We build robotic mobility equipment for research hospitals and care homes, and need a one-seat electric wheelchair on tracks that climbs stairs.
Users drive it by hand, or let an on-board computer drive it.

1. Volume: 100 a year. It is a premium product; safety comes before cost.
2. Rider up to 100 kg. Chair no more than 120 kg.
3. Stairs to 35 degrees with 200 mm risers, at 0.12 m/s or more along the slope. The rider must never lean forward.
4. On the level at least 5 km/h. It must take 10% ramps and 20 mm door sills.
5. It must pass a 900 mm clear doorway, and be no longer than 1,250 mm when parked.
6. Seat at least 400 mm wide and 440 mm deep, its top no higher than 700 mm.
7. Each footplate and each armrest bears 500 N downward. Each side of the backrest bears 400 N rearward at its top.
8. The rider gets in from the front, so both footrests must move out of the way.
9. 24 V supply, 900 W of drive for the level, and two hours of mixed use per charge.
10. One stop button removes motor power and sets the brakes. Loss of power must not let the chair run down a stair. It must pass ISO 7176-28.
11. It carries our research kit: a 170 by 170 mm mini-ITX computer, a 90 by 25 by 25 mm depth camera with a 1/4-20 thread, a 76 mm square laser scanner and a 10 inch display.
12. Used indoors and on paths, with splashes.
13. We assemble, weld and machine. Local suppliers offer castings, forgings, extrusions, moulded plastics and rubber, sheet and tube work, gears, heat treatment, coating, upholstery and electronics.

The designer's answer:

**Two nosings at a time**

I start with the stair. At 35 degrees a 200 mm riser puts the nosings 200/sin 35 = 349 mm apart, so a base that always spans two needs 697 mm. Fixed tracks of that length would put the rear axle 735 mm behind my origin. With a 310 mm wheel on that axle and footplates reaching 406 mm forward, the chair would be 735 + 155 + 406 = 1,296 mm long, over the limit. So the base must fold.

I keep 450 mm between the axles and add a 300 mm swinging arm on each side at the front. With the arms 25 degrees below level, the reach from arm tip to rear axle is 450 + 300 cos 25 = 722 mm. The chair climbs backward, so a short tail on each side leads. Raised 36 degrees, the tail tip's belt has its underside 203 mm above the floor, just over a 200 mm riser, and it stands 68 mm behind the wheel. That makes six belts.

On the level the chair runs on two driven wheels and two casters. The casters reach 61.5 mm below the main belts, so they must fold away for stairs. The wheels stay. They reach 21.5 mm lower than the outer belts' cleats, so they strike each nosing and have to be driven along with the tracks. Two more lifting axes would avoid that; they stay an open choice until the rider's lean at each nosing is worked out.

**One speed for six belts**

The main pulleys are 153 mm across and the outer ones 233 mm, which sets the outer belts 40 mm lower. Coupled directly, an outer belt would run 1.5 times as fast as its neighbour and scrub. A motor for each belt would mean six track drives. Instead, a planetary stage sits between each pair of pulleys: an 80-tooth ring on the main pulley, a 40-tooth sun keyed to the axle, and three planets on the outer pulley. The outer pulley turns at 80/120 of the main pulley's speed, which matches their 20 and 30 belt pockets.

I take the chair at 138 kg, my parts estimate, so 238 kg with the rider, or 2,335 N. On 35 degrees the slope pulls 2,335 sin 35 = 1,339 N. At the main belt's 79.5 mm cord radius that is 106 N m for both sides together, and each track drive is rated at 125 N m. Both together have more than twice that. One alone would have 19 N m left for belt drag, and would slew the chair. Belt speed is 102 degrees a second at that radius, or 0.14 m/s.

The belts are natural rubber cured on an endless aramid ply, with round teeth in closed pockets. The pockets also guide the belt sideways, so the pulleys need no flanges.

**Shafts inside axles**

An arm's shaft or a wheel's shaft must leave the chassis where the pulleys turn. Each axle is therefore a hollow stub of 7075 with a 45 mm journal. The pulleys run outside it on 6909 bearings, and a 25 mm shaft runs inside on needle bearings.

If the whole load square to the stair, 2,335 cos 35 = 1,913 N, rested equally on both arm tips, each arm would need 287 N m. Its drive peaks at 300, under 5% more on an estimated mass, so it has to be sized again once the mass is settled. A screw actuator would be simpler, but over 130 degrees a 125 mm stroke allows only a 69 mm lever, with 29 mm of leverage at the ends. At 4 kN that is 117 N m. So each arm has a braked worm and planetary gearmotor with a chain. At 300 N m the chain pulls 300/0.0567 = 5.3 kN. An 08B breaks at 17.8 kN; lifting people takes 8 × 5.3 = 42.4 kN, so the chain's strength is missed. A stronger, wider chain must replace it, and the arm gearmotors must move inward to make room; its sprockets and the gearmotors' new place have to be worked out. The plain shaft sees 98 MPa in shear, and 311 MPa if only the 17 mm core between its keyseats counts, so it is 42CrMo4.

Tail, casters and seat move less, and as drawn share one type of self-locking 4 kN actuator; the backrest's load asks for a stronger one at the seat. The tail has 66 mm of leverage raised and 89 mm lowered, so at least 263 N m. For the casters the sill decides. With half the weight on them, the edge of a 20 mm sill gives 1,167 N × 170 mm = 198 N m about the lift axis. At 77 mm of leverage that is 2.6 kN.

The seat tilts 38 degrees, 3 more than the stair. I assume 125 kg for rider and seat, centred 170 mm above the cushion and 100 mm ahead of the hinge. Full tilt on a level floor then needs about 250 N m. The actuator gives 403 N m at the start and 552 at the end. The tail must be lowered before full tilt on the flat, or the chair can tip back; so the controller must block that tilt until the tail's potentiometer shows it down, and keep the tail down for as long as the seat's potentiometer shows it so far back. That interlock has yet to be written.

Each wheel has a braked 450 W gearmotor rated at 35 N m. A 10% ramp with 2% rolling drag asks 279 N, or 22 N m a wheel.

**Plates, tubes and tools for a hundred chairs**

A welded chassis would need its axle bores machined afterwards. Two 8 mm 6061 side plates get axle bores, chain slots and roller slots from one laser cut, and tie rods and a welded steel tower join them. The tower carries the seat hinge and all three actuator anchors. Its inner plates, the horns, stand 35 mm from the seat legs, clear of a finger.

Pulleys are turned from slugs and milled. A casting would still need its bearing seats and pockets cut, and a pattern as well. The suns and planets are hobbed from 16MnCr5 and case-hardened; the rings are C45 with broached teeth. Brackets are laser-cut, and the seat frame's tubes are sawn and welded in S355. The rear cover is vacuum-formed, because it is an open shell with routed openings. The nose cover and the two footplates are injection-moulded for their bosses and ribs. At 100 a year those three tools weigh heavily on each chair's cost, and I accept that.

**Wires, assembly and service**

The front arms carry no wires. The 24 V, 40 Ah pack feeds a 60 A isolating breaker, then a contactor, then a fuse for each motor. The stop button breaks both the brake supply and the contactor's coil. Going down returns about 100 W, and a braking resistor takes what the battery refuses. Finished leads pass 20 mm holes in the tub and get split grommets. Most seat leads are tied to the rear beam, the camera's to a cross tube, and those that cross the hinge have slack.

Each side plate is built up on the bench. Then the tower, rods and caster frame go onto the right side, and the left side closes them in. Tracks, tail, wheels, tub, electrics, hood, seat and research kit follow, with the front arms last. An arm belt comes off once its idler bolt is drawn; a tail belt needs the wheel off as well, and a main belt the arm, tail and outer pulleys. The breaker and the fuse box lie behind a gasketed hatch with thumb screws.

**Verdicts**

- Rider, 100 kg: counted in the drives' sums; the seat frame is to be load-tested.
- Mass, 120 kg: missed, at about 138 kg. I know no cheap way to shed 18 kg; would the buyer accept 138, and what the stronger arm chains and seat actuator add?
- 35 degree stairs, 200 mm risers: to be tested. Side-view statics leave the centre of mass about 77 mm uphill of the nosing that bears the arms.
- Stair speed: met by gearing, 0.14 m/s. Rider not leaning forward: to be tested; the seat is 3 degrees back with the chassis parallel to the stair, but the wheels lift the rear at each nosing.
- Level speed: met, 570 degrees a second on a 155 mm radius is 1.54 m/s, or 5.5 km/h. Ramp: met, 22 N m a wheel against 35.
- 20 mm sill: missed from a standstill. With half the weight on the casters it asks about 1.4 kN of push, and the wheels give 2 × 90/0.155 = 1.2 kN at peak. With a run-up: to be tested; the belts clear it by only 1.5 mm. From a standstill it must cross on its tracks, arms down and casters folded; to be tested.
- Doorway: missed as cabled. The chair is 802 mm over its hub caps and 874 with the display, but the display's video lead loops out to about 970. It must be unplugged first, until the display is turned upside down in its clip and the lead leaves inward. The lead's way from there to the armrest has to be worked out, and whether it then catches a rider getting in is to be tested.
- Length: met, 1,117 mm. Seat: met, 440 by 490 mm, top at 631.
- Armrest: met along its rail. 500 N at the rail's rear end, 280 mm from the post, gives about 213 MPa at the post's bolt hole, in S355. The rail runs to the pad's rear end; 70 mm shorter, it would leave that end on at most a 2 mm plate, which would bend. The pad's end is to be tested.
- Backrest: met in the uprights, at most about 280 MPa in S355. The welds at their feet reach over the beam's rounded corners and are to be tested. Missed at the tilt actuator with both sides loaded: 800 N, 778 mm above the seat's hinge, press on it with up to 622/0.101 = 6.2 kN, over its 5 kN peak. It needs a stronger type.
- Footplates: to be tested. The hanger's bend sees about 160 MPa with the load at the plate's inner edge, but the ribbed nylon needs a load test. Nobody may stand on both plates with the seat empty: 1,000 N there, about 400 mm ahead of the casters' contact, can tip the chair forward. So each plate carries a label that warns not to stand on it; both fold up for getting in and out.
- Getting in: missed on the left. Both plates fold up and the right hanger swings 100 degrees, but the camera's bar blocks the left one. The camera must move up to the scanner's plate; room for it there and its lead's way to the computer have to be worked out, and its view is to be tested.
- Supply and drive: met, 24 V and two 450 W wheel motors. Driving by hand: the joystick is wired to the controller. By computer: its serial line is there. The software for both has yet to be written and tested. Two hours: to be tested; 960 Wh covers 500 Wh at an assumed mean of 250 W.
- Stop button: met by its circuit. Holding on a stair without power, and ISO 7176-28: to be tested.
- Research kit: met as drawn, with a 174 mm tray for the computer, a 1/4-20 screw for the camera, two M5 screws for the scanner and a sprung clip for the display. The moved camera's mount is open. Splashes: to be tested; the hood has no vents and sits on foam seals. Bare vents and sockets would let water into the computer's case, so two baffles, open only at the foot, are welded over its vents, and a small hood covers its plugs from above and outside. Behind and beneath, that hood is open for the leads. The computer's cooling behind the baffles is to be tested.
- Cost: not costed; parts, labour and tools, belt moulds included, have to be priced.

**Open points**

- The model below doesn't have the stronger arm chains, the stronger seat actuator, the turned display or the moved camera yet.
- The rider's lean at each nosing, and with it the choice of two more lifting axes, the arm drives' size and the tilt interlock are open too.
- Its release waits for all of them, and for the buyer's answer on the mass.

design.py (build123d, millimetres) builds the pieces and their assembly, and ends with product, the parts list, where each made piece names the folder of its shop programs. Part 1 of 5:

FILE: design.py
"""Stair-climbing robotic wheelchair on six tracks. x to the rider's left, y rearward, z up."""
from collections import defaultdict, namedtuple
from math import acos, asin, atan2, cos, degrees, dist, pi, radians, sin, tan

from build123d import *


# Axles and chassis
AXLE_Z, FRONT_Y, WHEELBASE = 155, 38, 450
REAR_Y = FRONT_Y + WHEELBASE
FRONT, REAR = (FRONT_Y, AXLE_Z), (REAR_Y, AXLE_Z)
PLATE_X, PLATE_T, DECK_Z, GUARD_Z = 208, 8, 330, 322
OUT_X = PLATE_X + PLATE_T
CROSSBAR, CROSSBAR_D = (-88, 274), 12
TIE_RODS, TIE_ROD_D = [(220, 108), (541, 108)], 16
DECK_RAIL, DECK_RAIL_Y, DECK_RAIL_LENGTH = 20, 66, 224
RAIL_SIDE_SCREWS, RAIL_TOP_SCREWS = (30, 112, 194), (12, 130, 212)
FLANGE_D, FLANGE_T, FLANGE_PCD, SPIGOT_D, JOURNAL_D = 84, 8, 66, 50, 45
NEEDLE, DRUM_BEARING, IDLER_BEARING = (25, 32, 20), (45, 68, 12), (12, 32, 10)  # HK2520, 6909 and 6201
SHAFT_D, PRESS = 25, 0.04
SHAFT_HOLLOW = (18, 96)  # the swing shafts' unloaded inner ends are drilled out
DOWEL_TIGHT, DOWEL_FREE, DOWEL_ANGLES = 5.97, 6.03, (108, 252)  # reamed for 6 mm pins

# Tracks
BELT_W, BELT_T, CORD, CLEAT_H, BELT_PITCH = 50, 7, 3, 10, 50
TOOTH_R, TOOTH_H, TOOTH_W, TOOTH_PITCH = 9, 5.5, 19, BELT_PITCH / 2  # round drive teeth inside the belts
POCKET_D, POCKET_DEPTH, POCKET_W = 20, 6, 20  # their pockets in the pulleys
PLY_W, PLY_T = 48, 1.6  # the woven aramid ply that carries a belt's pull
MAIN_BELT_X, ARM_BELT_X = 257, 312
MAIN_PULLEY_D, ARM_PULLEY_D, TIP_IDLER_D, TAIL_IDLER_D, ROLLER_D = 153, 233, 134, 98, 64
MAIN_POCKETS, ARM_POCKETS, RIM_T, HUB_D, DRUM_PCD, ARM_WEB = 20, 30, 8, 96, 82, 30
DRUM_X, DRUM_NECK, ARM_PULLEY_X = 234, 8, ARM_BELT_X - BELT_W / 2
MAIN_WINDOW, MAIN_WINDOW_PCD, MAIN_WEB, SPOKE_ROOT, SPOKE_RELIEF = 26, 108, 3, 54, 10
CIRCLIP_X, AXLE_END_X = ARM_PULLEY_X + ARM_WEB + 0.15, ARM_BELT_X + BELT_W / 2
ROLLER_DROP = (MAIN_PULLEY_D - ROLLER_D) / 2
MAIN_ROLLERS = [(y, AXLE_Z - ROLLER_DROP) for y in (178, 263, 348)]
TENSION_ROLLER, TENSION_LIFT = (198, AXLE_Z + ROLLER_DROP), 38  # takes up 7 mm of belt
JACK, JACK_AT, JACK_SCREWS, ROLLER_FOOT_D = (40, 12, 16), (TENSION_ROLLER[0], 172), [(-13, 0), (13, 0)], 24
TRACK_GUARD_X, TRACK_GUARD_POSTS = 276, [(220, 152), (246, 208)]
CHAIN_GUARD_T, CHAIN_GUARD_SCREWS = 10, [(230, 236), (480, 236), (563.5, 152)]

# A planetary stage joins each main pulley (ring) to the larger arm pulley beside it (carrier); the sun is keyed to the axle.
# Its 3:2 is that of the pulleys' pockets, so all three belts of a side run at one speed, 0.14 m/s
MODULE, SUN_TEETH, PLANET_TEETH, PLANETS, GEAR_W, BACKLASH = 1.5, 40, 20, 3, 10, 0.1
RING_TEETH, ORBIT_D = SUN_TEETH + 2 * PLANET_TEETH, MODULE * (SUN_TEETH + PLANET_TEETH)
GEAR_X, RING_D, RING_PCD, PLANET_PIN, PLANET_BUSH, GEAR_COVER_T, SUN_KEY = 274.5, 134, 138, 10, 12, 2, 5
SUN_W, SUN_KEYWAY = ARM_PULLEY_X - GEAR_X, JOURNAL_D / 2 + 2.3
PLANET_JOURNAL = PLANET_PIN - 0.02  # f7, for an ISO 3547 wrapped bush in an H7 seat

# Front arms and tail arms
# It climbs backward, the arms 25 and the tail 12 degrees below level; on the steepest stair, 35 degrees, the seat is fully tilted.
ARM_LENGTH, ARM_ANGLE, ARM_SWING = 300, 105, 115
TAIL_LENGTH, TAIL_ANGLE, TAIL_SWING = 194, 36, 72
MAIN_LOOP, ARM_LOOP, TAIL_LOOP = (MAIN_PULLEY_D, MAIN_PULLEY_D, WHEELBASE), (ARM_PULLEY_D, TIP_IDLER_D, ARM_LENGTH), (ARM_PULLEY_D, TAIL_IDLER_D, TAIL_LENGTH)
ARM_GAP, ARM_PLATE_T, INNER_PLATE_T, TAIL_PLATE_T = 54, 12, 5, 5
ARM_IN_X, ARM_OUT_X = ARM_BELT_X - ARM_GAP / 2, ARM_BELT_X + ARM_GAP / 2
IDLER_WINDOW, SLEEVE_FLANGE_D = 25, 30
ARM_POSTS = [(146, 61.3), (212, 50.2)]
ARM_HUB_D, ARM_HUB_LENGTH, ARM_HUB_PCD, ARM_HUB_SEAT = 74, 37, 58, 29
HUB_PIN_TIGHT, HUB_PIN_FREE, HUB_PIN_DEPTH = 7.97, 8.03, 9  # reamed for the 8 mm ISO 2338 pins that carry an arm's torque
CAM_D, CAM_THROW, CAM_T = 38, 4, 3
CAM_STOP = (-((CAM_D / 2 + 3) ** 2 - CAM_THROW ** 2) ** 0.5, 0)
YOKE, YOKE_WALL, YOKE_ON_RUN = 35, 3, (112.5, 86.5)  # along and square to the tail belt's lower run
SHOE_T, SHOE_SCREWS, SHOE_EYE = 15, [(72, 105), (137, 105)], 7.5  # all steel stays 11 mm inside the belt's back
TAIL_BOSS_D, TAIL_FLANGE_D, TAIL_FLANGE_T, TAIL_PCD, TAIL_MOUTH = 60, 88, 4, 74, 120
TAIL_BUSH, TAIL_JOURNAL = 50, JOURNAL_D - 0.04  # H7 seat and f7 journal of an ISO 3547 wrapped bush
WHEEL_D, WHEEL_W, WHEEL_X, WHEEL_HUB_X, WHEEL_HUB_LENGTH = 310, 46, 350, 344, 32

# Chains ISO 08B; their gearmotors slide in slots, far enough to take up 2% of wear
CHAIN_PITCH, BIG_TEETH, SMALL_TEETH, SPROCKET_T = 12.7, 28, 16, 7.2
TRACK_CHAIN_X, TRACK_CHAIN_SPAN, TRACK_CHAIN_ANGLE, TRACK_SLIDE = DRUM_X - SPROCKET_T / 2, 176, 170, 7
ARM_CHAIN_X, ARM_CHAIN_SPAN, ARM_CHAIN_ANGLE, ARM_SLIDE = 190 - SPROCKET_T / 2, 124.6, 119, 10
MOTOR_SPACER, PILOT_D, PILOT_H, GEARBOX_T, WORM_BOX_T, SPROCKET_KEY_X = 34, 12, 3, 64, 56, 181
GEARBOX_X = PLATE_X - MOTOR_SPACER - GEARBOX_T / 2
WORM_BOX_X = GEARBOX_X - (GEARBOX_T + WORM_BOX_T) / 2
ARM_MOTOR_FEET, ARM_MOTOR_END = [(-54, -22), (-40, 48), (62, 40)], 179
WHEEL_MOTOR_FEET = [(-46, 40), (-35, -48), (58, -22)]

# Screw actuators
ACTUATOR_EYE, ACTUATOR_PIN, LUG_T, LUG_GAP = 20, 10, 5, 21
ACTUATOR_MOTOR, CASTER_MOTOR_TURN = 45, 90  # the caster actuator's rear eye is turned, so that its motor hangs between the folded casters
CASTER_LEVER, CASTER_LEVER_ANGLE, CASTER_SWING, CASTER_ANCHOR = 85, 75, 90, (312, 283)
TAIL_LEVER, TAIL_LEVER_ANGLE, TAIL_ANCHOR, TAIL_ACTUATOR_X = 100, 78, (385, 475), -25
SEAT_HINGE, SEAT_EYE, SEAT_ANCHOR, SEAT_ACTUATOR_X, SEAT_TILT = (352, 345), (505, 545), (425, 220), 25, 38  # so low a hinge moves the rider uphill as the seat tilts
SEAT_LEG_T, SEAT_LEG_TOP, BELT_ANCHOR = 8, (407, 462), (422, 526)
TOWER_T, TOWER_TUBE_D, HORN_X, HORN_T = 6, 35, 170, 4  # the horns stand 35 mm from the seat's legs, clear of a finger
TOWER_TUBES = [(350, 482), (385, 282), (400, 172)]
TOWER_SCREWS = [(346, 308), (346, 265), (388, 236)]

# Casters
CASTER_D, CASTER_X, CASTER_Y, CASTER_TOP, CASTER_TRAIL = 110, 92, 52, 128, 35
CASTER_TURN = {1: 192, -1: 148}
CASTER_HOLES = [(u, v) for u in (-35, 35) for v in (-24, 24)]
LEG, LEG_TOP, BOSS_D, BOSS_BORE, BOSS_LENGTH, BUSH_FLANGE, CASTER_TUBE_Z = 60, 215, 36, 28, 70, 2, 197

# Body
BODY_X, BODY_FRONT, BODY_REAR, BODY_TOP, TUB_T, HOOD_T = 246, -64, 325, 502, 2, 1.5
FLOOR_Z, TUB_X = DECK_Z + TUB_T, BODY_X - HOOD_T
SEAL_W, SEAL_T, SEAL_GAP = 8, 3, 2  # foam strips between hood and tub
HATCH, HATCH_AT, HATCH_LAP, GASKET_T, GASKET_SQUEEZE = (120, 100), (125, 415), 16, 2, 0.3  # over the breaker and fuses
HATCH_SCREWS = [(0, s * (HATCH[1] + HATCH_LAP) / 2) for s in (-1, 1)]
TUB_TOP, POST, POST_Z = BODY_TOP - HOOD_T - SEAL_GAP, 20, DECK_Z + SEAL_W
POST_LENGTH = TUB_TOP - POST_Z
POSTS_Y = (BODY_FRONT + TUB_T + POST / 2, BODY_REAR - TUB_T - POST / 2)
WALL_SCREWS_Z, HOOD_SCREWS_Z = (350, 466), (366, 484)
BAND_X, BAND_W, BAND_T, BAND_SCREWS_Y = 169, 38, 5, (-20, 270)
NOSE_X, NOSE_DEPTH, NOSE_WALL, NOSE_DRAFT, RECESS_X, LEDGE_Z = 148, 58, 3, 2, 64, 413
NOSE_SCREWS = [(x, z) for x in (-110, 110) for z in (385, 460)]
KEY_AT, CHARGE_AT = (-16, -94), (30, -94)
COVER_FRONT, COVER_REAR, COVER_HIGH, COVER_LOW, COVER_T = 414, 668, 108, 72, 2.4
STAY_SCREWS, STAY_END, STAY_X, STAY_T = [(455, 310), (559, 310)], (684, 394), 242, 6
REST_BAR, REST_SCREWS_X, REST_Z = 210, (-95, 95), BODY_TOP - HOOD_T - POST / 2
REAR_SEAL = 2 * (TUB_X - HOOD_T)
FRONT_SEAL = (REAR_SEAL - REST_BAR) / 2
COVER_SCREWS_Y, HAND_HOLE, HAND_HOLE_Y = (432, 613), (60, 80), 585

# Seat
FRAME_X, FRAME_Z, FRAME_TUBE, FRAME_WALL, FRAME_FRONT, FRAME_REAR = 211, 543, 25, 3, -84, 492
FRAME_TOP = FRAME_Z + FRAME_TUBE
CROSS_TUBES_Y, PAN_SCREWS_Y = (-27.5, 255, 477), (0, 140, 290, 430)
PAN_T, PAN_Y, CUSHION_FRONT, CUSHION_W, CUSHION_DEPTH, CUSHION_T = 3, 212, -46, 440, 490, 60
CROSS_SCREWS_X, TAPPING_HOLE, CUSHION_CORNER, CUSHION_EDGE, PIPING_D = (-134, 134), 5.2, 40, 10, 4
CLOTH_T, HOOK_TAPE, HOOK_TAPE_X, VENT_D, VENT_PITCH = 1, (25, 300, 1.5), 105, 40, 70  # pan and back plate let the upholstery breathe
FOAM_Z = FRAME_TOP + PAN_T + HOOK_TAPE[2] + CLOTH_T
SEAT_TOP = FRAME_TOP + PAN_T + CUSHION_T
CANE_X, CANE_D, CANE_LENGTH, RECLINE = 190, 25, 572, 14
BACK_SCREWS, BACK_PLATE_T = (110, 300, 490), 1.5
ARMREST_X, ARMREST_Y, ARMREST_D, ARMREST_FOOT, ARMREST_TOP, PAD_SLOPE = 268, 255, 28, 500, 793, 7
SOCKET_Z, SOCKET_LENGTH, SOCKET_D, POST_BOLT_Z = 556, 47, 38, 586
PAD_X, PAD_NOSE, PAD_SEAM, PAD_PLATE_T, SIDE_GUARD_T = 295, 122, 256, 2, 3
CLAMP_T, CLAMP_IN, CLAMP_OUT = 15, 22, 34
GUARD_CLAMPS_Z, CASE_CLAMPS_Z, ACCESSORY_Z = (656, 712), (618, 656), 765
ACCESSORY_X, ACCESSORY, ACCESSORY_LENGTH = ARMREST_X + CLAMP_OUT + 10, 20, 305
ACCESSORY_FRONT = {1: -12, -1: 38}
ACCESSORY_SCREWS, CLAMP_SCREWS, RAIL_CLAMP_SCREWS = (12, 52, 108), (-10, 10), (-42, 8)
PAD_RAIL, REFLECTOR_AT, GUARD_TIES, GUARD_HOLES_Y = (-90, 280), (190, 655), [(352, 650), (400, 665)], (218, 276, 334)

# Footrests
PIVOT_Y, PIVOT_TOP, HANGER_D, HANGER_Z, BRACE_Z = -69, 686.5, 25, 706, 590
PIVOT_BORE = 17  # 25 x 4 tube
HANGER_START, HANGER_CORNER, HANGER_RAKE, HANGER_BEND, HANGER_DROP = -30, -158, 25, 50, 272
HANGER_SWING = {-1: (-4, 100), 1: (-4, 4)}  # the camera's bar stands in the left one's way
FOOT_DROP, FOOT_PIVOT, FOOT_FOLD, FOOT_BLOCK, FOOT_BOLT = 358, (-35, 12), 99, 42, -9
FOOT_TOP, FOOT_SOLE, FOOT_WALL, FOOT_CHEEK = -7, -25, 3.5, 34
LATCH_Y, LATCH_TIP_Z, LATCH_PATH = -122, 558.5, [(0, 0), (0, 58), (-38, 58), (-38, 82), (-22, 98)]
LATCH_D, LATCH_LIFT, LATCH_PINS_Z, LATCH_COLLAR_Z, BRACE_T = 10, 7, (566.5, 599), 568, 15
LATCH_BLOCK_T, LATCH_LAND, LATCH_WING, LATCH_RAMP, KEEPER_TURN = 18, 8.5, 27, 20, 20
KEEPER_Z = BRACE_Z + BRACE_T / 2 + 4  # a pin 1 mm over the brace keeps the closed hanger down
LATCH_WIRE, LATCH_COIL, LATCH_FREE, LATCH_SPRING = 0.9, 15, 20, 13.3
BRACE_REACH, LATCH_BEND = PIVOT_Y - HANGER_CORNER + (HANGER_Z - BRACE_Z) * tan(radians(HANGER_RAKE)), 15
HEEL_POSTS, HEEL_POST_H, LATCH_SCREWS = [(-58, 76), (-186, 80)], 55, (10, 42)
FOOT_LABEL, FOOT_LABEL_X = (80, 50, 0.3), -147

# Retrofit
CASE_Y, CASE_Z, CASE, CASE_DEPTH, CASE_T = 295, 613, 180, 70, 1.5
BAFFLE, SOCKET_HOOD = 12, 50  # how far they stand out from the computer's case
LAMP_X, LAMP_Z, BRACKET_T, CAMERA_BAR_T = -335, 481, 6, 8
CAMERA_Y, CAMERA_BAR_Z, CAMERA_FOOT_Z, CAMERA_POST, CAMERA_AT, CAMERA_SCREWS_Z = -304, 484, 462, 54, (40, 6), (469, 481)
ITX_HOLES = [(-74.8, -78.7), (-52, 78.8), (80.1, -78.7), (80.1, 78.8)]  # mini-ITX
DISPLAY, HOLDER_BALL, HOLDER_STEM, JOYSTICK_AT, POD_OFFSET = (230, 145), 30, 20, (0, -30, 88), 14
POD_SCREWS = [(-POD_OFFSET, -20), (-POD_OFFSET, 20)]
SCANNER_HOLES, STOP_BACK = [(24, -24), (24, 24)], 62
SCANNER_AT, DISPLAY_POST_AT, DISPLAY_POST_LENGTH, DISPLAY_TILT = (328, 47), (358, -14), 176, 32

# Electrics
BATTERY, BATTERY_AT = (260, 140, 150), (-30, 45)
BOARD, BOARD_AT, BOARD_LIFT, SOCKETS_Y = (360, 130), (0, 192), 10, 51
BOARD_HOLES = [(x, y) for x in (-174, -58, 58, 174) for y in (-59, 59)]
CONTACTOR_AT, FUSE_AT, RESISTOR_AT, RESISTOR_TIP = (190, -16), (162, 80), (0, 291), (42, 13)
CONTACTOR_FEET, FUSE_FEET, RESISTOR_FEET = [(0, -27), (0, 27)], [(0, -37), (0, 37)], [(-17.5, -18.5), (17.5, 18.5)]
FLOOR_UNITS = {"Contactor": (CONTACTOR_AT, CONTACTOR_FEET), "Fuse box": (FUSE_AT, FUSE_FEET), "Dump resistor": (RESISTOR_AT, RESISTOR_FEET)}
BATTERY_POLES, BATTERY_POLE_Z, FUSE_STUDS, CONTACTOR_STUDS = (-16, 16), 110, [(-20, -20), (20, -20), (-20, 0), (-20, 20)], [(0, 11), (0, -11)]
STRAP_SCREW_X, STRAPS_Y, STRAP_H = BATTERY[0] / 2 + 18, (-48, 48), BATTERY[2] + 4
FLOOR_NUTS = [(at[0] + u, at[1] + v) for at, feet in FLOOR_UNITS.values() for u, v in feet]
FLOOR_NUTS += [(BATTERY_AT[0] + s * STRAP_SCREW_X, BATTERY_AT[1] + y) for y in STRAPS_Y for s in (-1, 1)]
HEAT_BAR, HEAT_BAR_Y, GROMMET_HOLE, MOUNT_H, RING_T = (340, 20), 224, 20, 4.5, 1
CHANNEL_PITCH, ACTUATORS = 38, ("seat", "casters", "tail")
CHANNELS = {name: (4 - k) * CHANNEL_PITCH for k, name in enumerate(["left arm", "left wheel", "left track", *ACTUATORS, "right track", "right wheel", "right arm"])}
FLOOR_GROMMETS = {name: (x, 302) for name, x in CHANNELS.items() if name.endswith(("arm", "track"))}
WALL_GROMMETS = {**{name: (x, 405) for name, x in CHANNELS.items() if name not in FLOOR_GROMMETS},
                 "joystick": (-125, 445), "computer": (-92, 445), "stop": (125, 445), "lamp": (-195, 445)}

COARSE = {3: 0.5, 4: 0.7, 5: 0.8, 6: 1, 8: 1.25, 10: 1.5, 12: 1.75}
TAP_DRILL = {3: 2.5, 4: 3.3, 5: 4.2, 6: 5, 8: 6.8, 10: 8.5, 12: 10.2}
CLEAR = {3: 3.4, 4: 4.5, 5: 5.5, 6: 6.6, 8: 9, 10: 11, 12: 12.5}
X, Y, Z = Vector(1, 0, 0), Vector(0, 1, 0), Vector(0, 0, 1)
UP = (Align.CENTER, Align.CENTER, Align.MIN)
DOWN = (Align.CENTER, Align.CENTER, Align.MAX)


def polar(radius, angle, centre=(0, 0)):
    return centre[0] + radius * cos(radians(angle)), centre[1] + radius * sin(radians(angle))


def turned(point, angle, centre=(0, 0)):
    return polar(point[1], angle + 90, polar(point[0], angle, centre))


def bolt_circle(diameter, count, start=0, centre=(0, 0)):
    return [polar(diameter / 2, start + 360 * k / count, centre) for k in range(count)]


def on_run(along, out):
    """A point of the tail, measured from its axle along and square to the belt's lower run."""
    return turned((along, -out), YOKE_TURN)


def pitch_radius(teeth):
    return CHAIN_PITCH / 2 / sin(pi / teeth)


TRACK_MOTOR = polar(TRACK_CHAIN_SPAN, TRACK_CHAIN_ANGLE, REAR)
TRACK_MOTOR_FEET = bolt_circle(100, 4)
ARM_MOTOR = polar(ARM_CHAIN_SPAN, ARM_CHAIN_ANGLE, FRONT)
CASTER_EYE = polar(CASTER_LEVER, CASTER_LEVER_ANGLE, FRONT)
TAIL_EYE = polar(TAIL_LEVER, TAIL_LEVER_ANGLE, REAR)
YOKE_TURN = degrees(asin((ARM_PULLEY_D - TAIL_IDLER_D) / 2 / TAIL_LENGTH))
YOKE_AT, SHOE_HOLES, TAIL_BOSS_HOLES = on_run(*YOKE_ON_RUN), [on_run(*at) for at in SHOE_SCREWS], bolt_circle(TAIL_PCD, 4, TAIL_MOUTH + 45)
YOKE_CENTRE = turned(YOKE_AT, TAIL_ANGLE, REAR)
DOWELS, RING_DOWELS = ([polar(circle / 2, angle) for angle in DOWEL_ANGLES] for circle in (DRUM_PCD, RING_PCD))
PLANET_PINS, FIXTURE_HOLES = (bolt_circle(ORBIT_D, PLANETS, start) for start in (0, 60))
HUB_PINS = bolt_circle(ARM_HUB_PCD, 2)


# ---------------------------------------------------------------- sketches and features

def outline(*corners):
    """A face through corners (x, y) or (x, y, radius)."""
    points, ends, edges = [Vector(*c[:2]) for c in corners], [], []
    for k, corner in enumerate(corners):
        p = points[k]
        if len(corner) < 3:
            ends.append((p, p))
            continue
        back, on = (points[k - 1] - p).normalized(), (points[(k + 1) % len(points)] - p).normalized()
        half = radians(back.get_angle(on)) / 2
        ends.append((p + back * corner[2] / tan(half), p + on * corner[2] / tan(half)))
        crown = p + (back + on).normalized() * corner[2] * (1 / sin(half) - 1)
        edges.append(Edge.make_three_point_arc(ends[-1][0], crown, ends[-1][1]))
    edges += [Edge.make_line(ends[k - 1][1], ends[k][0]) for k in range(len(ends)) if (ends[k - 1][1] - ends[k][0]).length > 1e-6]
    face = Face(Wire(edges))
    return face if face.normal_at().Z > 0 else -face


def wrap(*circles):
    """The face inside a taut band round circles (x, y, radius), given anticlockwise."""
    pairs, edges = list(zip(circles, circles[1:] + circles[:1])), []
    normals = [degrees(atan2(b[1] - a[1], b[0] - a[0]) + asin((a[2] - b[2]) / dist(a[:2], b[:2]))) - 90 for a, b in pairs]
    for k, (a, b) in enumerate(pairs):
        sweep_angle = (normals[k] - normals[k - 1]) % 360
        edges.append(Edge.make_three_point_arc(*(polar(a[2], normals[k - 1] + sweep_angle * f, a) for f in (0, 0.5, 1))))
        edges.append(Edge.make_line(polar(a[2], normals[k], a), polar(b[2], normals[k], b)))
    return Face(Wire(edges))


def half_section(*corners):
    """The section of a turned piece through corners (radius, z)."""
    return Plane.XZ * outline(*corners)


def both_sides(*corners):
    """Corners, followed by their mirror images in the x axis."""
    return [*corners, *((c[0], -c[1], *c[2:]) for c in reversed(corners))]


def stations(r1, r2, span, pitch, phase):
    """Evenly spaced places (point, outward angle) on a loop round two wheels, the first at angle phase on the first wheel."""
    leave = pi / 2 - asin((r1 - r2) / span)
    first, run, second = r1 * 2 * (pi - leave), span * sin(leave), r2 * 2 * leave
    length, out = first + second + 2 * run, []
    count, normal = round(length / pitch), degrees(leave)
    for k in range(count):
        s = ((radians(phase) - leave) * r1 + k * length / count) % length
        if s < first:
            angle = normal + degrees(s / r1)
            out.append((polar(r1, angle), angle))
        elif s < first + run:
            out.append((turned((r1, s - first), -normal), -normal))
        elif s < first + run + second:
            angle = degrees((s - first - run) / r2) - normal
            out.append((polar(r2, angle, (span, 0)), angle))
        else:
            out.append((turned((r2, s - first - run - second), normal, (span, 0)), normal))
    return out


def facing(point, way):
    """A place on a face that looks along way."""
    return Plane(origin=point, z_dir=way).location


def on_top(centres, z):
    return [Pos(x, y, z) for x, y in centres]


def underneath(centres, z=0):
    return [facing((x, y, z), -Z) for x, y in centres]


def holes(diameter, centres, mode=Mode.SUBTRACT):
    with Locations(*centres):
        Circle(diameter / 2, mode=mode)


def discs(diameter, centres):
    holes(diameter, centres, Mode.ADD)


def slots(width, travel, angle, starts):
    with Locations(*(polar(travel / 2, angle, start) for start in starts)):
        SlotCenterToCenter(travel, width, rotation=angle, mode=Mode.SUBTRACT)


def drill(diameter, depth, places):
    with Locations(*places):
        Cylinder(diameter / 2, depth, align=DOWN, mode=Mode.SUBTRACT)


def tap(size, depth, places):
    """Blind tapped holes, drilled three pitches deeper than the thread."""
    core, floor = TAP_DRILL[size] / 2, depth + 3 * COARSE[size]
    section = half_section((0, 0), (size / 2, 0), (size / 2, -depth), (core, -depth), (core, -floor), (0, -floor - core / tan(radians(59))))
    with Locations(*places):
        add(Solid.revolve(section, 360, Axis.Z), mode=Mode.SUBTRACT)


def ream(diameter, depth, places):
    """Blind reamed holes, drilled 0.2 under and 0.5 deeper."""
    core, floor = round(diameter - 0.2, 1) / 2, depth + 0.5
    section = half_section((0, 0), (diameter / 2, 0), (diameter / 2, -depth), (core, -depth), (core, -floor), (0, -floor - core / tan(radians(59))))
    with Locations(*places):
        add(Solid.revolve(section, 360, Axis.Z), mode=Mode.SUBTRACT)


def boss(diameter, height, places):
    with Locations(*places):
        Cylinder(diameter / 2, height, align=UP)


def block(x0, x1, y0, y1, z0, z1, mode=Mode.ADD):
    with Locations(((x0 + x1) / 2, (y0 + y1) / 2, (z0 + z1) / 2)):
        Box(abs(x1 - x0), abs(y1 - y0), abs(z1 - z0), mode=mode)


def rounded(width, height, radius, centre=(0, 0)):
    return outline(*((centre[0] + u * width / 2, centre[1] + v * height / 2, radius) for u, v in ((1, -1), (1, 1), (-1, 1), (-1, -1))))


def hexagon(across_flats):
    return outline(*bolt_circle(across_flats / cos(radians(30)), 6))


def keyseat(shaft, width, depth, length, middle, turn=0):
    """DIN 6885 A keyseat in a shaft along z, turn degrees round from its +x side."""
    reach = (length - width) / 2
    seat = Plane.YZ.offset(shaft / 2 - depth) * wrap((0, middle - reach, width / 2), (0, middle + reach, width / 2))
    extrude(Rot(0, 0, turn) * seat, depth + 1, mode=Mode.SUBTRACT)


def ring(outside, bore, length, lead=0):
    with BuildPart() as part:
        with BuildSketch():
            Circle(outside / 2)
            Circle(bore / 2, mode=Mode.SUBTRACT)
        extrude(amount=length)
        if lead:
            chamfer(part.edges().filter_by(GeomType.CIRCLE), lead)
    return part.part


def box_tube(width, height, wall, length):
    with BuildPart() as part:
        with BuildSketch():
            RectangleRounded(width, height, wall + 1)
            RectangleRounded(width - 2 * wall, height - 2 * wall, 1, mode=Mode.SUBTRACT)
        extrude(amount=length)
    return part.part


def tapped_rod(diameter, length, size, depth):
    with BuildPart() as part:
        Cylinder(diameter / 2, length, align=UP)
        tap(size, depth, [Pos(0, 0, length), facing((0, 0, 0), -Z)])
    return part.part


# ---------------------------------------------------------------- chassis

def make_side_plate(s):
    """The wheel gearmotor's screws are sunk flush on the outer face, under the track chain."""
    with BuildPart() as part:
        with BuildSketch():
            add(outline((-98, DECK_Z, 8), (-108, 190, 60), (-20, 92, 70), (547, 92, 30), (572, 140, 30), (572, 240, 15),
                        (COVER_REAR, 240, 12), (COVER_REAR, GUARD_Z, 12), (345, GUARD_Z, 10), (330, DECK_Z, 10)))
            with Locations((505, 278), (613, 278)):
                RectangleRounded(70, 42, 8, mode=Mode.SUBTRACT)
            with Locations((-22, 274)):
                RectangleRounded(50, 50, 8, mode=Mode.SUBTRACT)
            for width, height, centre in ((122, 56, (115, 270)), (98, 48, (269, 277)), (76, 96, (130, 172)), (44, 64, (430, 262))):
                add(rounded(width, height, 12, centre), mode=Mode.SUBTRACT)
            for axle in (FRONT, REAR):
                holes(SPIGOT_D + 0.3, [axle])
                holes(CLEAR[8], bolt_circle(FLANGE_PCD, 4, 45, axle))
            slots(41, TRACK_SLIDE, TRACK_CHAIN_ANGLE, [TRACK_MOTOR])
            slots(CLEAR[8], TRACK_SLIDE, TRACK_CHAIN_ANGLE, [turned(foot, TRACK_CHAIN_ANGLE, TRACK_MOTOR) for foot in TRACK_MOTOR_FEET])
            slots(CLEAR[8], ARM_SLIDE, 180, [turned(foot, 0, ARM_MOTOR) for foot in ARM_MOTOR_FEET])
            slots(CLEAR[10], TENSION_LIFT, 90, [TENSION_ROLLER])
            holes(CLEAR[8], [*TIE_RODS, *TOWER_SCREWS])
            holes(CLEAR[10], MAIN_ROLLERS)
            holes(6, STAY_SCREWS)
            holes(5, [*TRACK_GUARD_POSTS, *(turned(at, 0, JACK_AT) for at in JACK_SCREWS)])
            holes(4, CHAIN_GUARD_SCREWS)
            holes(CLEAR[6], [CROSSBAR, *((DECK_RAIL_Y + y, DECK_Z - DECK_RAIL / 2) for y in RAIL_SIDE_SCREWS)])
        extrude(amount=PLATE_T)
        tap(4, 10, [facing((y, GUARD_Z, PLATE_T / 2), Y) for y in COVER_SCREWS_Y])
        with Locations(*(facing((*turned(foot, 0, REAR), PLATE_T * (s > 0)), Z * s) for foot in WHEEL_MOTOR_FEET)):
            CounterSinkHole(CLEAR[8] / 2, 8.96, counter_sink_angle=90)
    return part.part


def make_rear_stay():
    """Carries the lifting bar behind the rear cover."""
    with BuildPart() as part:
        with BuildSketch():
            add(outline((443, 301, 6), (572, 301, 6), (572, 326, 8), (704, 392, 11), (690, 412, 11), (576, 356, 10), (412, 428, 5), (404, 410, 5),
                        (548, 344, 3), (500, 320, 20), (443, 320, 6)))
            holes(CLEAR[6], STAY_SCREWS)
            holes(CLEAR[8], [STAY_END])
        extrude(amount=STAY_T)
    return part.part


def make_stay_spacer():
    return ring(18, CLEAR[6], STAY_X - OUT_X)


def make_lifting_bar():
    return tapped_rod(16, 2 * STAY_X, 8, 20)


def make_deck_rail():
    with BuildPart() as part:
        Box(DECK_RAIL, DECK_RAIL_LENGTH, DECK_RAIL, align=(Align.CENTER, Align.MIN, Align.CENTER))
        drill(6, DECK_RAIL, [facing((DECK_RAIL / 2, y, 0), X) for y in RAIL_SIDE_SCREWS])
        drill(6, DECK_RAIL, [Pos(0, y, DECK_RAIL / 2) for y in RAIL_TOP_SCREWS])
    return part.part


def make_crossbar():
    return tapped_rod(CROSSBAR_D, 2 * PLATE_X, 6, 15)


def make_tie_rod():
    return tapped_rod(TIE_ROD_D, 2 * PLATE_X, 8, 20)


def make_motor_spacer():
    """Its pilot is pressed into the foot of the gearbox."""
    pilot, end = (PILOT_D + PRESS) / 2, MOTOR_SPACER + PILOT_H - 0.5
    with BuildPart() as part:
        revolve(half_section((4.25, 0), (8.5, 0), (9, 0.5), (9, MOTOR_SPACER), (pilot, MOTOR_SPACER), (pilot, end - 0.4), (pilot - 0.4, end), (4.25, end)), Axis.Z)
    return part.part


def make_axle():
    """Hollow stub axle: a shaft runs inside on needle bearings, the track drum outside on ball bearings."""
    root = PLATE_X - FLANGE_T
    shoulder, groove, end = DRUM_X - root, CIRCLIP_X - root, AXLE_END_X - root
    journal, pivot, seat, bore = JOURNAL_D / 2, TAIL_JOURNAL / 2, (NEEDLE[1] - PRESS) / 2, 15
    with BuildPart() as part:
        revolve(half_section(
            (seat + 0.5, 0), (FLANGE_D / 2, 0), (FLANGE_D / 2, FLANGE_T), (SPIGOT_D / 2, FLANGE_T), (SPIGOT_D / 2, shoulder), (journal, shoulder),
            (journal, groove), (21.25, groove), (21.25, groove + 1.85), (pivot, groove + 1.85),  # DIN 471 groove
            (pivot, end - 1), (pivot - 1, end), (seat + 0.5, end), (seat, end - 0.5), (seat, end - NEEDLE[2]), (bore, end - NEEDLE[2]),
            (bore, NEEDLE[2]), (seat, NEEDLE[2]), (seat, 0.5)), Axis.Z)
        drill(8, FLANGE_T, underneath(bolt_circle(FLANGE_PCD, 4, 45)))
        for turn in (0, 180):
            keyseat(JOURNAL_D, SUN_KEY, 3, 18, GEAR_X + SUN_W / 2 - root, turn)
    return part.part


def make_tower_plate():
    """It ends in a round ear about the seat's hinge, so that the leg crosses no edge."""
    with BuildPart() as part:
        with BuildSketch():
            add(outline((329, 246, 8), (374, 240, 10), (374, 146, 20), (426, 146, 20), (416, 296, 50), (370, 367, 22), (329, 367, 22)))
            holes(8, TOWER_SCREWS)
            holes(12, [SEAT_HINGE])
            holes(20, TOWER_TUBES[1:])
        extrude(amount=TOWER_T)
    return part.part


def make_tower_horn():
    """Stands on both tower tubes and carries the tail actuator's tube."""
    with BuildPart() as part:
        with BuildSketch():
            add(outline((326, 507, 22), (352, 280, 200), (379, 147, 22), (426, 147, 22), (419, 290, 200), (372, 507, 22)))
            holes(20, TOWER_TUBES[:1])
            holes(TOWER_TUBE_D + 0.3, TOWER_TUBES[1:])
        extrude(amount=HORN_T)
    return part.part


def make_horn_tube():
    return ring(TOWER_TUBE_D, TOWER_TUBE_D - 5, 2 * HORN_X)


def make_tower_tube():
    return ring(TOWER_TUBE_D, TOWER_TUBE_D - 5, 2 * (PLATE_X - TOWER_T))


def anchor_lug(reach):
    with BuildPart() as part:
        with BuildSketch():
            add(wrap((0, 0, 23), (reach, 0, 13)))
            holes(TOWER_TUBE_D + 0.3, [(0, 0)])
            holes(ACTUATOR_PIN + 0.2, [(reach, 0)])
        extrude(amount=LUG_T)
    return part.part


def make_tail_anchor():
    return anchor_lug(dist(TOWER_TUBES[0], TAIL_ANCHOR))


def make_caster_anchor():
    return anchor_lug(dist(TOWER_TUBES[1], CASTER_ANCHOR))


def make_seat_anchor():
    return anchor_lug(dist(TOWER_TUBES[2], SEAT_ANCHOR))


def clevis_pin(diameter, grip, groove, clip):
    """Headed pin with a DIN 6799 groove; z = 0 under the head."""
    r, a = diameter / 2, -grip - 0.3
    with BuildPart() as part:
        revolve(half_section((0, 3), (r + 2.5, 3), (r + 3, 2.5), (r + 3, 0), (r, 0), (r, a), (groove / 2, a), (groove / 2, a - clip - 0.05),
                             (r, a - clip - 0.05), (r, a - 3.2), (r - 0.8, a - 4), (0, a - 4)), Axis.Z)
    return part.part


def make_clevis_pin():
    return clevis_pin(ACTUATOR_PIN - 0.06, LUG_GAP + 2 * LUG_T, 8, 1)


def make_hinge_pin():
    return clevis_pin(11.94, TOWER_T + 1 + SEAT_LEG_T, 9, 1.1)


# ---------------------------------------------------------------- tracks

def pocket_centres(diameter, count):
    return bolt_circle(diameter + POCKET_D - 2 * POCKET_DEPTH, count, 180 / count)


def tooth_pockets(diameter, count, z):
    """Closed at both ends, so that they guide the belt as well as drive it."""
    drill(POCKET_D, POCKET_W, on_top(pocket_centres(diameter, count), z + POCKET_W / 2))


def drum_bore(length):
    """The corners of two bearing seats and the shoulder between them, from z = length down."""
    seat, width = (DRUM_BEARING[1] - PRESS / 2) / 2, DRUM_BEARING[2]
    return [(seat + 0.5, length), (seat, length - 0.5), (seat, length - width), (31.5, length - width), (31.5, width), (seat, width), (seat, 0.5), (seat + 0.5, 0)]


def main_pulley_blank():
    rim, length, hub = MAIN_PULLEY_D / 2, GEAR_X - DRUM_X, HUB_D / 2
    with BuildPart() as part:
        revolve(half_section((hub, 0), (hub, DRUM_NECK), (rim - 1, DRUM_NECK), (rim, DRUM_NECK + 1), (rim, length - 0.5), (rim - 0.5, length), *drum_bore(length)), Axis.Z)
    return part.part


def make_main_pulley():
    """Its closed outer face carries the ring gear."""
    length = GEAR_X - DRUM_X
    with BuildPart() as part:
        add(main_pulley_blank())
        drill(MAIN_WINDOW, length - MAIN_WEB, underneath(bolt_circle(MAIN_WINDOW_PCD, 10, 18)))
        tooth_pockets(MAIN_PULLEY_D, MAIN_POCKETS, MAIN_BELT_X - DRUM_X)
        drill(DOWEL_TIGHT, length, on_top(DOWELS + RING_DOWELS, length))
        tap(6, 13, underneath(bolt_circle(DRUM_PCD, 5)))
        tap(4, 12, on_top(bolt_circle(RING_PCD, 5), length))
    return part.part


def spoke_windows():
    """The window in the fork between two pairs of spokes, and the one inside a pair."""
    rim = ARM_PULLEY_D / 2 - RIM_T
    return [outline((48, 0, 8.5), (100.5, -38, 6.5), (rim + 1.5, 0, 70), (100.5, 38, 6.5)),
            Rot(0, 0, 36) * outline(*both_sides((SPOKE_ROOT, -21.5, 6.5), (rim - 2, -21.5, 6.5)))]


def arm_pulley_blank():
    rim = ARM_PULLEY_D / 2
    with BuildPart() as part:
        revolve(half_section((rim - 1, 0), (rim, 1), (rim, BELT_W - 1), (rim - 1, BELT_W), (rim - RIM_T / 2, BELT_W), (rim - RIM_T, ARM_WEB + 7),
                             (rim - RIM_T, ARM_WEB), *drum_bore(ARM_WEB)), Axis.Z)
    return part.part


def make_arm_pulley():
    """Its hub is the carrier of the planets."""
    with BuildPart() as part:
        add(arm_pulley_blank())
        with BuildSketch():
            with PolarLocations(0, 5):
                add(spoke_windows())
            discs(PLANET_JOURNAL - PRESS, PLANET_PINS)
            discs(CLEAR[6], FIXTURE_HOLES)  # they hold it on the mill
        extrude(amount=ARM_WEB, mode=Mode.SUBTRACT)
        add(ring(ARM_PULLEY_D - RIM_T, 2 * SPOKE_ROOT - 1, SPOKE_RELIEF), mode=Mode.SUBTRACT)
        tooth_pockets(ARM_PULLEY_D, ARM_POCKETS, BELT_W / 2)
    return part.part


def involute_teeth(teeth, addendum=1, dedendum=1.25, thinning=BACKLASH):
    """The face of a spur gear with a pressure angle of 20 degrees and a tooth on +x."""
    pitch, edges = MODULE * teeth / 2, []
    base, tip, root = pitch * cos(radians(20)), pitch + addendum * MODULE, pitch - dedendum * MODULE
    foot = max(base, root)

    def flank(radius, tooth, side):
        roll = acos(base / max(radius, base))
        half = (pi * MODULE / 2 - thinning) / (2 * pitch) + tan(radians(20)) - radians(20) - tan(roll) + roll
        return polar(radius, 360 * tooth / teeth + side * degrees(half))

    for k in range(teeth):
        edges += [Edge.make_three_point_arc(*(flank(radius, k, side) for radius in (foot, (foot + tip) / 2, tip))) for side in (-1, 1)]
        edges += [Edge.make_line(flank(root, k, side), flank(foot, k, side)) for side in (-1, 1) if foot > root]
        edges += [Edge.make_line(flank(tip, k, -1), flank(tip, k, 1)), Edge.make_line(flank(root, k, 1), flank(root, k + 1, -1))]
    return Face(Wire(edges))


def make_ring_gear():
    lugs = bolt_circle(RING_PCD, 5)
    with BuildPart() as part:
        with BuildSketch():
            Circle(RING_D / 2)
            discs(13, lugs + RING_DOWELS)
            holes(DOWEL_FREE, RING_DOWELS)
            add(Rot(0, 0, 180 / RING_TEETH) * involute_teeth(RING_TEETH, 1.25, 0.85, -BACKLASH), mode=Mode.SUBTRACT)
        extrude(amount=GEAR_W)
        with Locations(*on_top(lugs, GEAR_W)):
            CounterSinkHole(CLEAR[4] / 2, 4.48, counter_sink_angle=90)
    return part.part


def make_sun_gear():
    """Its hub spaces the inner rings of the bearings on both sides."""
    with BuildPart() as part:
        with BuildSketch(Plane.XY.offset(0.5)):
            add(involute_teeth(SUN_TEETH))
        extrude(amount=GEAR_W - 0.5)
        Cylinder(26.5, SUN_W, align=UP)
        bore = JOURNAL_D / 2 + 0.02
        revolve(half_section((0, 0), (bore + 0.5, 0), (bore, 0.5), (bore, SUN_W - 0.5), (bore + 0.5, SUN_W), (0, SUN_W)), Axis.Z, mode=Mode.SUBTRACT)
        block(-SUN_KEYWAY, SUN_KEYWAY, -SUN_KEY / 2, SUN_KEY / 2, 0, SUN_W, Mode.SUBTRACT)  # two DIN 6885 keyways
    return part.part


def make_planet_gear():
    with BuildPart() as part:
        with BuildSketch():
            add(involute_teeth(PLANET_TEETH))
            Circle(PLANET_BUSH / 2, mode=Mode.SUBTRACT)
        extrude(amount=GEAR_W)
        chamfer(part.edges().sort_by(SortBy.LENGTH)[-2:], 0.4)
    return part.part


def make_gear_cover():
    """Turns with the arm pulley, takes the planets' thrust and keeps the grease in."""
    with BuildPart() as part:
        add(ring(RING_D, 56, GEAR_COVER_T))
        drill(PLANET_PIN + 0.2, GEAR_COVER_T, underneath(PLANET_PINS))
    return part.part


def ply(first, second, span):
    """The endless woven ply in a belt; it stands on the floor of the mould."""
    r1, r2 = first / 2 + CORD, second / 2 + CORD
    with BuildPart() as part:
        with BuildSketch(Plane.XY.offset(-BELT_W / 2)):
            add(wrap((0, 0, r1 + PLY_T / 2), (span, 0, r2 + PLY_T / 2)))
            add(wrap((0, 0, r1 - PLY_T / 2), (span, 0, r2 - PLY_T / 2)), mode=Mode.SUBTRACT)
        extrude(amount=PLY_W)
    return part.part


def belt(first, second, span, phase):
    """Rubber track round two pulleys, cured on its ply, with cleats outside and drive teeth inside; z = 0 is its middle."""
    r1, r2 = first / 2, second / 2
    places = stations(r1 + CORD, r2 + CORD, span, TOOTH_PITCH, phase)
    crest, sunk = BELT_T - CORD + CLEAT_H, TOOTH_R - TOOTH_H - CORD
    tooth = Pos(sunk, 0) * Circle(TOOTH_R) & Pos(1 - CORD - TOOTH_R, 0) * Rectangle(2 * TOOTH_R, 2 * TOOTH_R)
    with BuildPart() as part:
        with BuildSketch():
            add(wrap((0, 0, r1 + BELT_T), (span, 0, r2 + BELT_T)))
            with Locations(*(Location(point, angle) for point, angle in places[::2])):
                add(outline(*both_sides((0, -12), (crest, -8))))
            add(wrap((0, 0, r1), (span, 0, r2)), mode=Mode.SUBTRACT)
        extrude(amount=BELT_W / 2, both=True)
        with BuildSketch():
            with Locations(*(Location(point, angle) for point, angle in places)):
                add(tooth)
        extrude(amount=TOOTH_W / 2, both=True)
        add(ply(first, second, span), mode=Mode.SUBTRACT)
    return part.part


def make_main_belt():
    return belt(*MAIN_LOOP, 171)


def make_arm_belt():
    return belt(*ARM_LOOP, 282 - ARM_ANGLE)


def make_tail_belt():
    return belt(*TAIL_LOOP, 210 - TAIL_ANGLE)


def tread(radius, width):
    """The upper half of a rim with a groove for the belt's teeth, from the groove outward."""
    return [(radius - TOOTH_H - 1.5, POCKET_W / 2), (radius, POCKET_W / 2), (radius, width / 2 - 1), (radius - 1, width / 2)]


def idler(diameter):
    rim, seat = diameter / 2, IDLER_BEARING[1] / 2 - PRESS
    with BuildPart() as part:
        revolve(half_section(*both_sides(*tread(rim, BELT_W), (rim - 11, BELT_W / 2), (rim - 14, 13), (seat + 0.5, 13), (seat, 12.5),
                                         (seat, 3), (seat - 2, 3))), Axis.Z)
    return part.part


def make_tip_idler():
    with BuildPart() as part:
        add(idler(TIP_IDLER_D))
        drill(IDLER_WINDOW, BELT_W, on_top(bolt_circle(72, 6), BELT_W / 2))
    return part.part


def make_tail_idler():
    return idler(TAIL_IDLER_D)


def make_roller():
    with BuildPart() as part:
        revolve(half_section(*both_sides(*tread(ROLLER_D / 2, 34), (14, 17), (14, 26.5), (8.05, 26.5))), Axis.Z)
    return part.part


def make_roller_pin():
    """z = 0 stands on the side plate."""
    r, foot, groove = ROLLER_FOOT_D / 2, MAIN_BELT_X - 27 - OUT_X, MAIN_BELT_X + 27 - OUT_X
    with BuildPart() as part:
        revolve(half_section((0, 0), (r - 0.5, 0), (r, 0.5), (r, foot), (8, foot), (8, groove), (6, groove), (6, groove + 1.35),  # DIN 6799 groove
                             (8, groove + 1.35), (8, groove + 3.5), (7.5, groove + 4), (0, groove + 4)), Axis.Z)
        tap(10, 20, underneath([(0, 0)]))
    return part.part


def make_jack_block():
    """Its screw pushes the tension roller's pin up the slot; z = 0 stands on the side plate."""
    with BuildPart() as part:
        Box(*JACK, align=UP)
        drill(CLEAR[5], JACK[2], on_top(JACK_SCREWS, JACK[2]))
        drill(8, JACK[1], [facing((0, JACK[1] / 2, JACK[2] / 2), Y)])
    return part.part


def make_track_guard():
    """Shuts the loop of the main belt in front of the chain, 25 mm clear of the loaded run."""
    with BuildPart() as part:
        with BuildSketch():
            add(rounded(216, MAIN_PULLEY_D - 30, 6, (FRONT_Y + WHEELBASE / 2, AXLE_Z + 10)))
            holes(ARM_PULLEY_D + 6, [FRONT, REAR])
            slots(30, 10, -90, MAIN_ROLLERS)
            slots(30, TENSION_LIFT, 90, [TENSION_ROLLER])
            holes(CLEAR[5], TRACK_GUARD_POSTS)
        extrude(amount=2)
    return part.part


def make_chain_guard():
    """Narrows the gap between side plate and main belt to 6 mm, above and behind the chain; it arches over two screws."""
    low, high, first, last = 229, 243, 306, TOWER_SCREWS[2][0] + 9
    with BuildPart() as part:
        with BuildSketch():
            add(outline((218, low, 3), (first, low, 2), (first, high + 2, 6), (last, high + 2, 6), (last, low, 2), (557, low, 70), (557, 142, 3), (570, 142, 3),
                        (570, high, 80), (last + 17, high, 5), (last + 5, high + 12, 6), (first - 5, high + 12, 6), (first - 17, high, 5), (218, high, 3)))
            holes(CLEAR[4], CHAIN_GUARD_SCREWS)
        extrude(amount=CHAIN_GUARD_T)
    return part.part


def make_guard_post():
    return tapped_rod(12, TRACK_GUARD_X - OUT_X, 5, 12)


def make_arm_spacer():
    return tapped_rod(16, ARM_GAP, 8, 17)


def make_idler_sleeve():
    """Its flange bridges the slot in the arm plate."""
    flange, length = SLEEVE_FLANGE_D / 2, ARM_GAP / 2 - 13
    with BuildPart() as part:
        revolve(half_section((6.4, 0), (8.5, 0), (8.5, length - 5), (flange, length - 2), (flange, length - 0.3), (flange - 0.3, length), (6.4, length),
                             (6.1, length - 0.3), (6.1, 0.3)), Axis.Z)
    return part.part


def make_bearing_spacer():
    return ring(17, 12.2, 6, 0.3)


def make_tension_cam():
    """Eccentric washer: turned against its stop pin it pushes the idler's bolt along the slot."""
    with BuildPart() as part:
        with BuildSketch():
            with Locations((0, CAM_THROW)):
                Circle(CAM_D / 2)
            holes(12.3, [(0, 0)])
            holes(4.2, [(0, 16.5)])
        extrude(amount=CAM_T)
    return part.part


def idler_slot(length):
    with Locations((length, 0)):
        SlotCenterToCenter(2 * CAM_THROW, 12.3, mode=Mode.SUBTRACT)
    holes(DOWEL_TIGHT, [(length + CAM_STOP[0], 0)])


def arm_plate(root):
    with BuildSketch() as sketch:
        add(outline(*both_sides(*root, (138, -74, 12), (216, -62, 60), (ARM_LENGTH + 44, -32, 34))))
        add(outline(*both_sides((222, -26, 5), (262, -20, 5))), mode=Mode.SUBTRACT)
        add(outline(*both_sides((148, -25, 5), (190, -25, 5))), mode=Mode.SUBTRACT)
        holes(CLEAR[8], both_sides(*ARM_POSTS))
        idler_slot(ARM_LENGTH)
    return sketch.sketch


def make_outer_arm_plate():
    """It alone reaches the hub: belt pull and 435 N of steering scrub at the tip stress its root to 170 MPa."""
    with BuildPart() as part:
        with BuildSketch():
            add(arm_plate([(-45, -45, 44), (108, -45, 15)]))
            add(outline(*both_sides((68, -19, 6), (112, -19, 6))), mode=Mode.SUBTRACT)
            holes(38.3, [(0, 0)])
            holes(HUB_PIN_TIGHT, HUB_PINS)
        extrude(amount=ARM_PLATE_T)
        with Locations(*underneath(bolt_circle(ARM_HUB_PCD, 6, 30))):
            CounterSinkHole(CLEAR[6] / 2, 6.72, counter_sink_angle=90)
    return part.part


def make_inner_arm_plate():
    with BuildPart() as part:
        extrude(arm_plate([(126, -52, 10)]), INNER_PLATE_T)
    return part.part


def make_arm_hub():
    r, bore = ARM_HUB_D / 2, SHAFT_D / 2
    with BuildPart() as part:
        revolve(half_section((bore + 0.5, 0), (18.5, 0), (19, 0.5), (19, ARM_PLATE_T), (r, ARM_PLATE_T), (r, 28), (r - 3, 30), (r - 3, ARM_HUB_LENGTH - 1),
                             (r - 4, ARM_HUB_LENGTH), (19, ARM_HUB_LENGTH), (19, ARM_HUB_SEAT), (bore, ARM_HUB_SEAT), (bore, 0.5)), Axis.Z)
        block(-bore - 3.3, bore + 3.3, -4, 4, 0, ARM_HUB_SEAT, Mode.SUBTRACT)  # two DIN 6885 keyways
        tap(6, 15, underneath(bolt_circle(ARM_HUB_PCD, 6, 30), ARM_PLATE_T))
        ream(HUB_PIN_FREE, HUB_PIN_DEPTH, underneath(HUB_PINS, ARM_PLATE_T))
    return part.part


def make_shaft_sleeve():
    """Keeps the caster frame in the middle."""
    return ring(28, 25.6, PLATE_X - FLANGE_T - 36.5 - CASTER_X - BOSS_LENGTH / 2 - BUSH_FLANGE)


def make_end_washer():
    return ring(36, 8.5, 3)


def make_thrust_washer():
    return ring(42, 25.3, 2)

def make_swing_shaft():
    """z is the distance from the middle of the chair."""
    end, bore, depth = ARM_OUT_X + ARM_HUB_SEAT, SHAFT_HOLLOW[0] / 2, SHAFT_HOLLOW[1]
    with BuildPart() as part:
        boss(SHAFT_D - 0.04, end - 1, [Pos(0, 0, 1)])
        chamfer(part.edges().filter_by(GeomType.CIRCLE), 1)
        for turn in (0, 180):
            keyseat(SHAFT_D, 8, 4, 25, ARM_OUT_X + 13.5, turn)
            keyseat(SHAFT_D, 8, 4, 25, SPROCKET_KEY_X, turn)
        tap(8, 20, [Pos(0, 0, end)])
        revolve(half_section((0, 0), (bore, 0), (bore, 1 + depth), (0, 1 + depth + bore / tan(radians(59)))), Axis.Z, mode=Mode.SUBTRACT)
    return part.part


def make_sprocket_hub():
    """z = 0 is the face that runs on the thrust washer."""
    bore = SHAFT_D / 2
    with BuildPart() as part:
        revolve(half_section((bore + 0.5, 0), (HUB_D / 2, 0), (HUB_D / 2, 8), (30, 8), (30, 14.5), (29.5, 15), (22.5, 15), (22.5, 33), (21.5, 34),
                             (bore + 0.5, 34), (bore, 33.5), (bore, 0.5)), Axis.Z)
        block(-bore - 3.3, bore + 3.3, -4, 4, 0, 34, Mode.SUBTRACT)  # two DIN 6885 keyways
        drill(DOWEL_TIGHT, 8, underneath(DOWELS))
        drill(6, 8, underneath(bolt_circle(DRUM_PCD, 5)))
        drill(6, 12, [facing((0, 22.5, 25), Y)])
    return part.part


def sprocket_teeth(teeth):
    radius = pitch_radius(teeth)
    with BuildSketch() as sketch:
        Circle(radius + 4)
        with PolarLocations(radius, teeth):
            add(wrap((0, 0, 4.45), (8, 0, 6.6)), mode=Mode.SUBTRACT)
    return sketch.sketch


def make_sprocket():
    with BuildPart() as part:
        with BuildSketch():
            add(sprocket_teeth(BIG_TEETH))
            holes(60.3, [(0, 0)])
            holes(CLEAR[6], bolt_circle(DRUM_PCD, 5))
            holes(DOWEL_FREE, DOWELS)
        extrude(amount=SPROCKET_T)
    return part.part


def make_wheel_shaft():
    """z is the distance from the middle of the chair; its collar floats 0.6 between gearbox and thrust washer."""
    start, collar, thrust = GEARBOX_X - GEARBOX_T / 2 + 14, GEARBOX_X + GEARBOX_T / 2 + 1.6, PLATE_X - FLANGE_T - 2
    neck, seat, journal = WHEEL_HUB_X + WHEEL_HUB_LENGTH - 1, 9.98, SHAFT_D / 2 - 0.02
    with BuildPart() as part:
        revolve(half_section((0, start), (seat - 1, start), (seat, start + 1), (seat, collar), (15.5, collar), (15.5, thrust), (journal, thrust),
                             (journal, WHEEL_HUB_X - 0.5), (journal - 0.5, WHEEL_HUB_X), (seat, WHEEL_HUB_X), (seat, neck - 1), (seat - 1, neck), (0, neck)), Axis.Z)
        keyseat(20, 6, 3.5, 25, GEARBOX_X + 8)
        keyseat(20, 6, 3.5, 25, WHEEL_HUB_X + 15.5)
        tap(8, 20, [Pos(0, 0, neck)])
    return part.part


# ---------------------------------------------------------------- tail

def yoke_corners():
    """Circles that leave 8.5 mm of plate round the yoke, anticlockwise from the corner nearest the axle."""
    reach = YOKE / 2 - YOKE_WALL - 1
    return [(*turned((u * reach, v * reach), YOKE_TURN, YOKE_AT), YOKE_WALL + 9.5) for u, v in ((-1, 1), (-1, -1), (1, -1), (1, 1))]


def yoke_hole():
    add(Location(YOKE_AT, YOKE_TURN) * rounded(YOKE + 0.3, YOKE + 0.3, YOKE_WALL + 1), mode=Mode.SUBTRACT)


def make_outer_tail_plate():
    """Its mouth passes over the wheel shaft, and the tail boss then shuts it."""
    with BuildPart() as part:
        with BuildSketch():
            add(wrap((0, 0, TAIL_FLANGE_D / 2 + 1), *((*at, SHOE_EYE) for at in SHOE_HOLES), (TAIL_LENGTH, 0, 26)))
            holes(52, [(82, -8)])
            holes(TAIL_BOSS_D + 0.2, [(0, 0)])
            slots(SHAFT_D + 2, TAIL_FLANGE_D, TAIL_MOUTH, [(0, 0)])
            holes(6, TAIL_BOSS_HOLES)
            holes(CLEAR[5], SHOE_HOLES)
            yoke_hole()
            idler_slot(TAIL_LENGTH)
        extrude(amount=TAIL_PLATE_T)
    return part.part


def make_inner_tail_plate():
    with BuildPart() as part:
        with BuildSketch():
            add(wrap(yoke_corners()[0], *((*at, SHOE_EYE) for at in SHOE_HOLES), (TAIL_LENGTH, 0, 22), (TAIL_LENGTH - 22, 4, 12)))
            holes(CLEAR[5], SHOE_HOLES)
            yoke_hole()
            idler_slot(TAIL_LENGTH)
        extrude(amount=TAIL_PLATE_T)
    return part.part


def make_tail_lever():
    eye = polar(TAIL_LEVER, TAIL_LEVER_ANGLE - TAIL_ANGLE)
    with BuildPart() as part:
        with BuildSketch():
            add(wrap(*yoke_corners()[1:], (*eye, 13)))
            yoke_hole()
            holes(ACTUATOR_PIN + 0.2, [eye])
        extrude(amount=LUG_T)
    return part.part


def make_yoke_tube():
    return box_tube(YOKE, YOKE, YOKE_WALL, 2 * (ARM_OUT_X + TAIL_PLATE_T))


def make_tail_shoe():
    """Backs the tail belt's lower run beside its teeth, between pulley and idler."""
    sole = ARM_PULLEY_D / 2 - 0.5
    with BuildPart() as part:
        with BuildSketch():
            add(outline(on_run(50, 88), on_run(50, sole - 3), (*on_run(60, sole), 20), (*on_run(142, sole), 20), on_run(151, sole - 3), on_run(151, 88)))
            holes(ARM_PULLEY_D + 5, [(0, 0)])
            holes(TAIL_IDLER_D + 6, [(TAIL_LENGTH, 0)])
            yoke_hole()
            holes(5, SHOE_HOLES)
        extrude(amount=SHOE_T)
    return part.part


def make_tail_boss():
    """z = 0 is the outer face of the tail plate; its lip runs against the thrust washer on the axle's end."""
    r, flange, seat, back = TAIL_BOSS_D / 2, TAIL_FLANGE_D / 2, TAIL_BUSH / 2, -TAIL_FLANGE_T
    with BuildPart() as part:
        revolve(half_section((24, back), (flange - 0.5, back), (flange, back + 0.5), (flange, 0), (r, 0), (r, 23), (r - 1, 24), (seat + 0.5, 24), (seat, 23.5),
                             (seat, 9), (23, 9), (23, TAIL_PLATE_T - 0.3), (13.5, TAIL_PLATE_T - 0.3), (13.5, 1), (24, 1)), Axis.Z)
        drill(CLEAR[6], TAIL_FLANGE_T, on_top(bolt_circle(TAIL_PCD, 4, 45), 0))
    return part.part


# ---------------------------------------------------------------- caster frame

def make_caster_leg():
    foot = CASTER_TOP + 6
    with BuildPart() as part:
        add(box_tube(LEG - 10, LEG, 2, LEG_TOP - foot))
        drill(BOSS_D + 0.2, LEG, [facing((LEG / 2, 0, AXLE_Z - foot), X)])
        drill(25.2, LEG, [facing((LEG / 2, 0, CASTER_TUBE_Z - foot), X)])
    return part.part
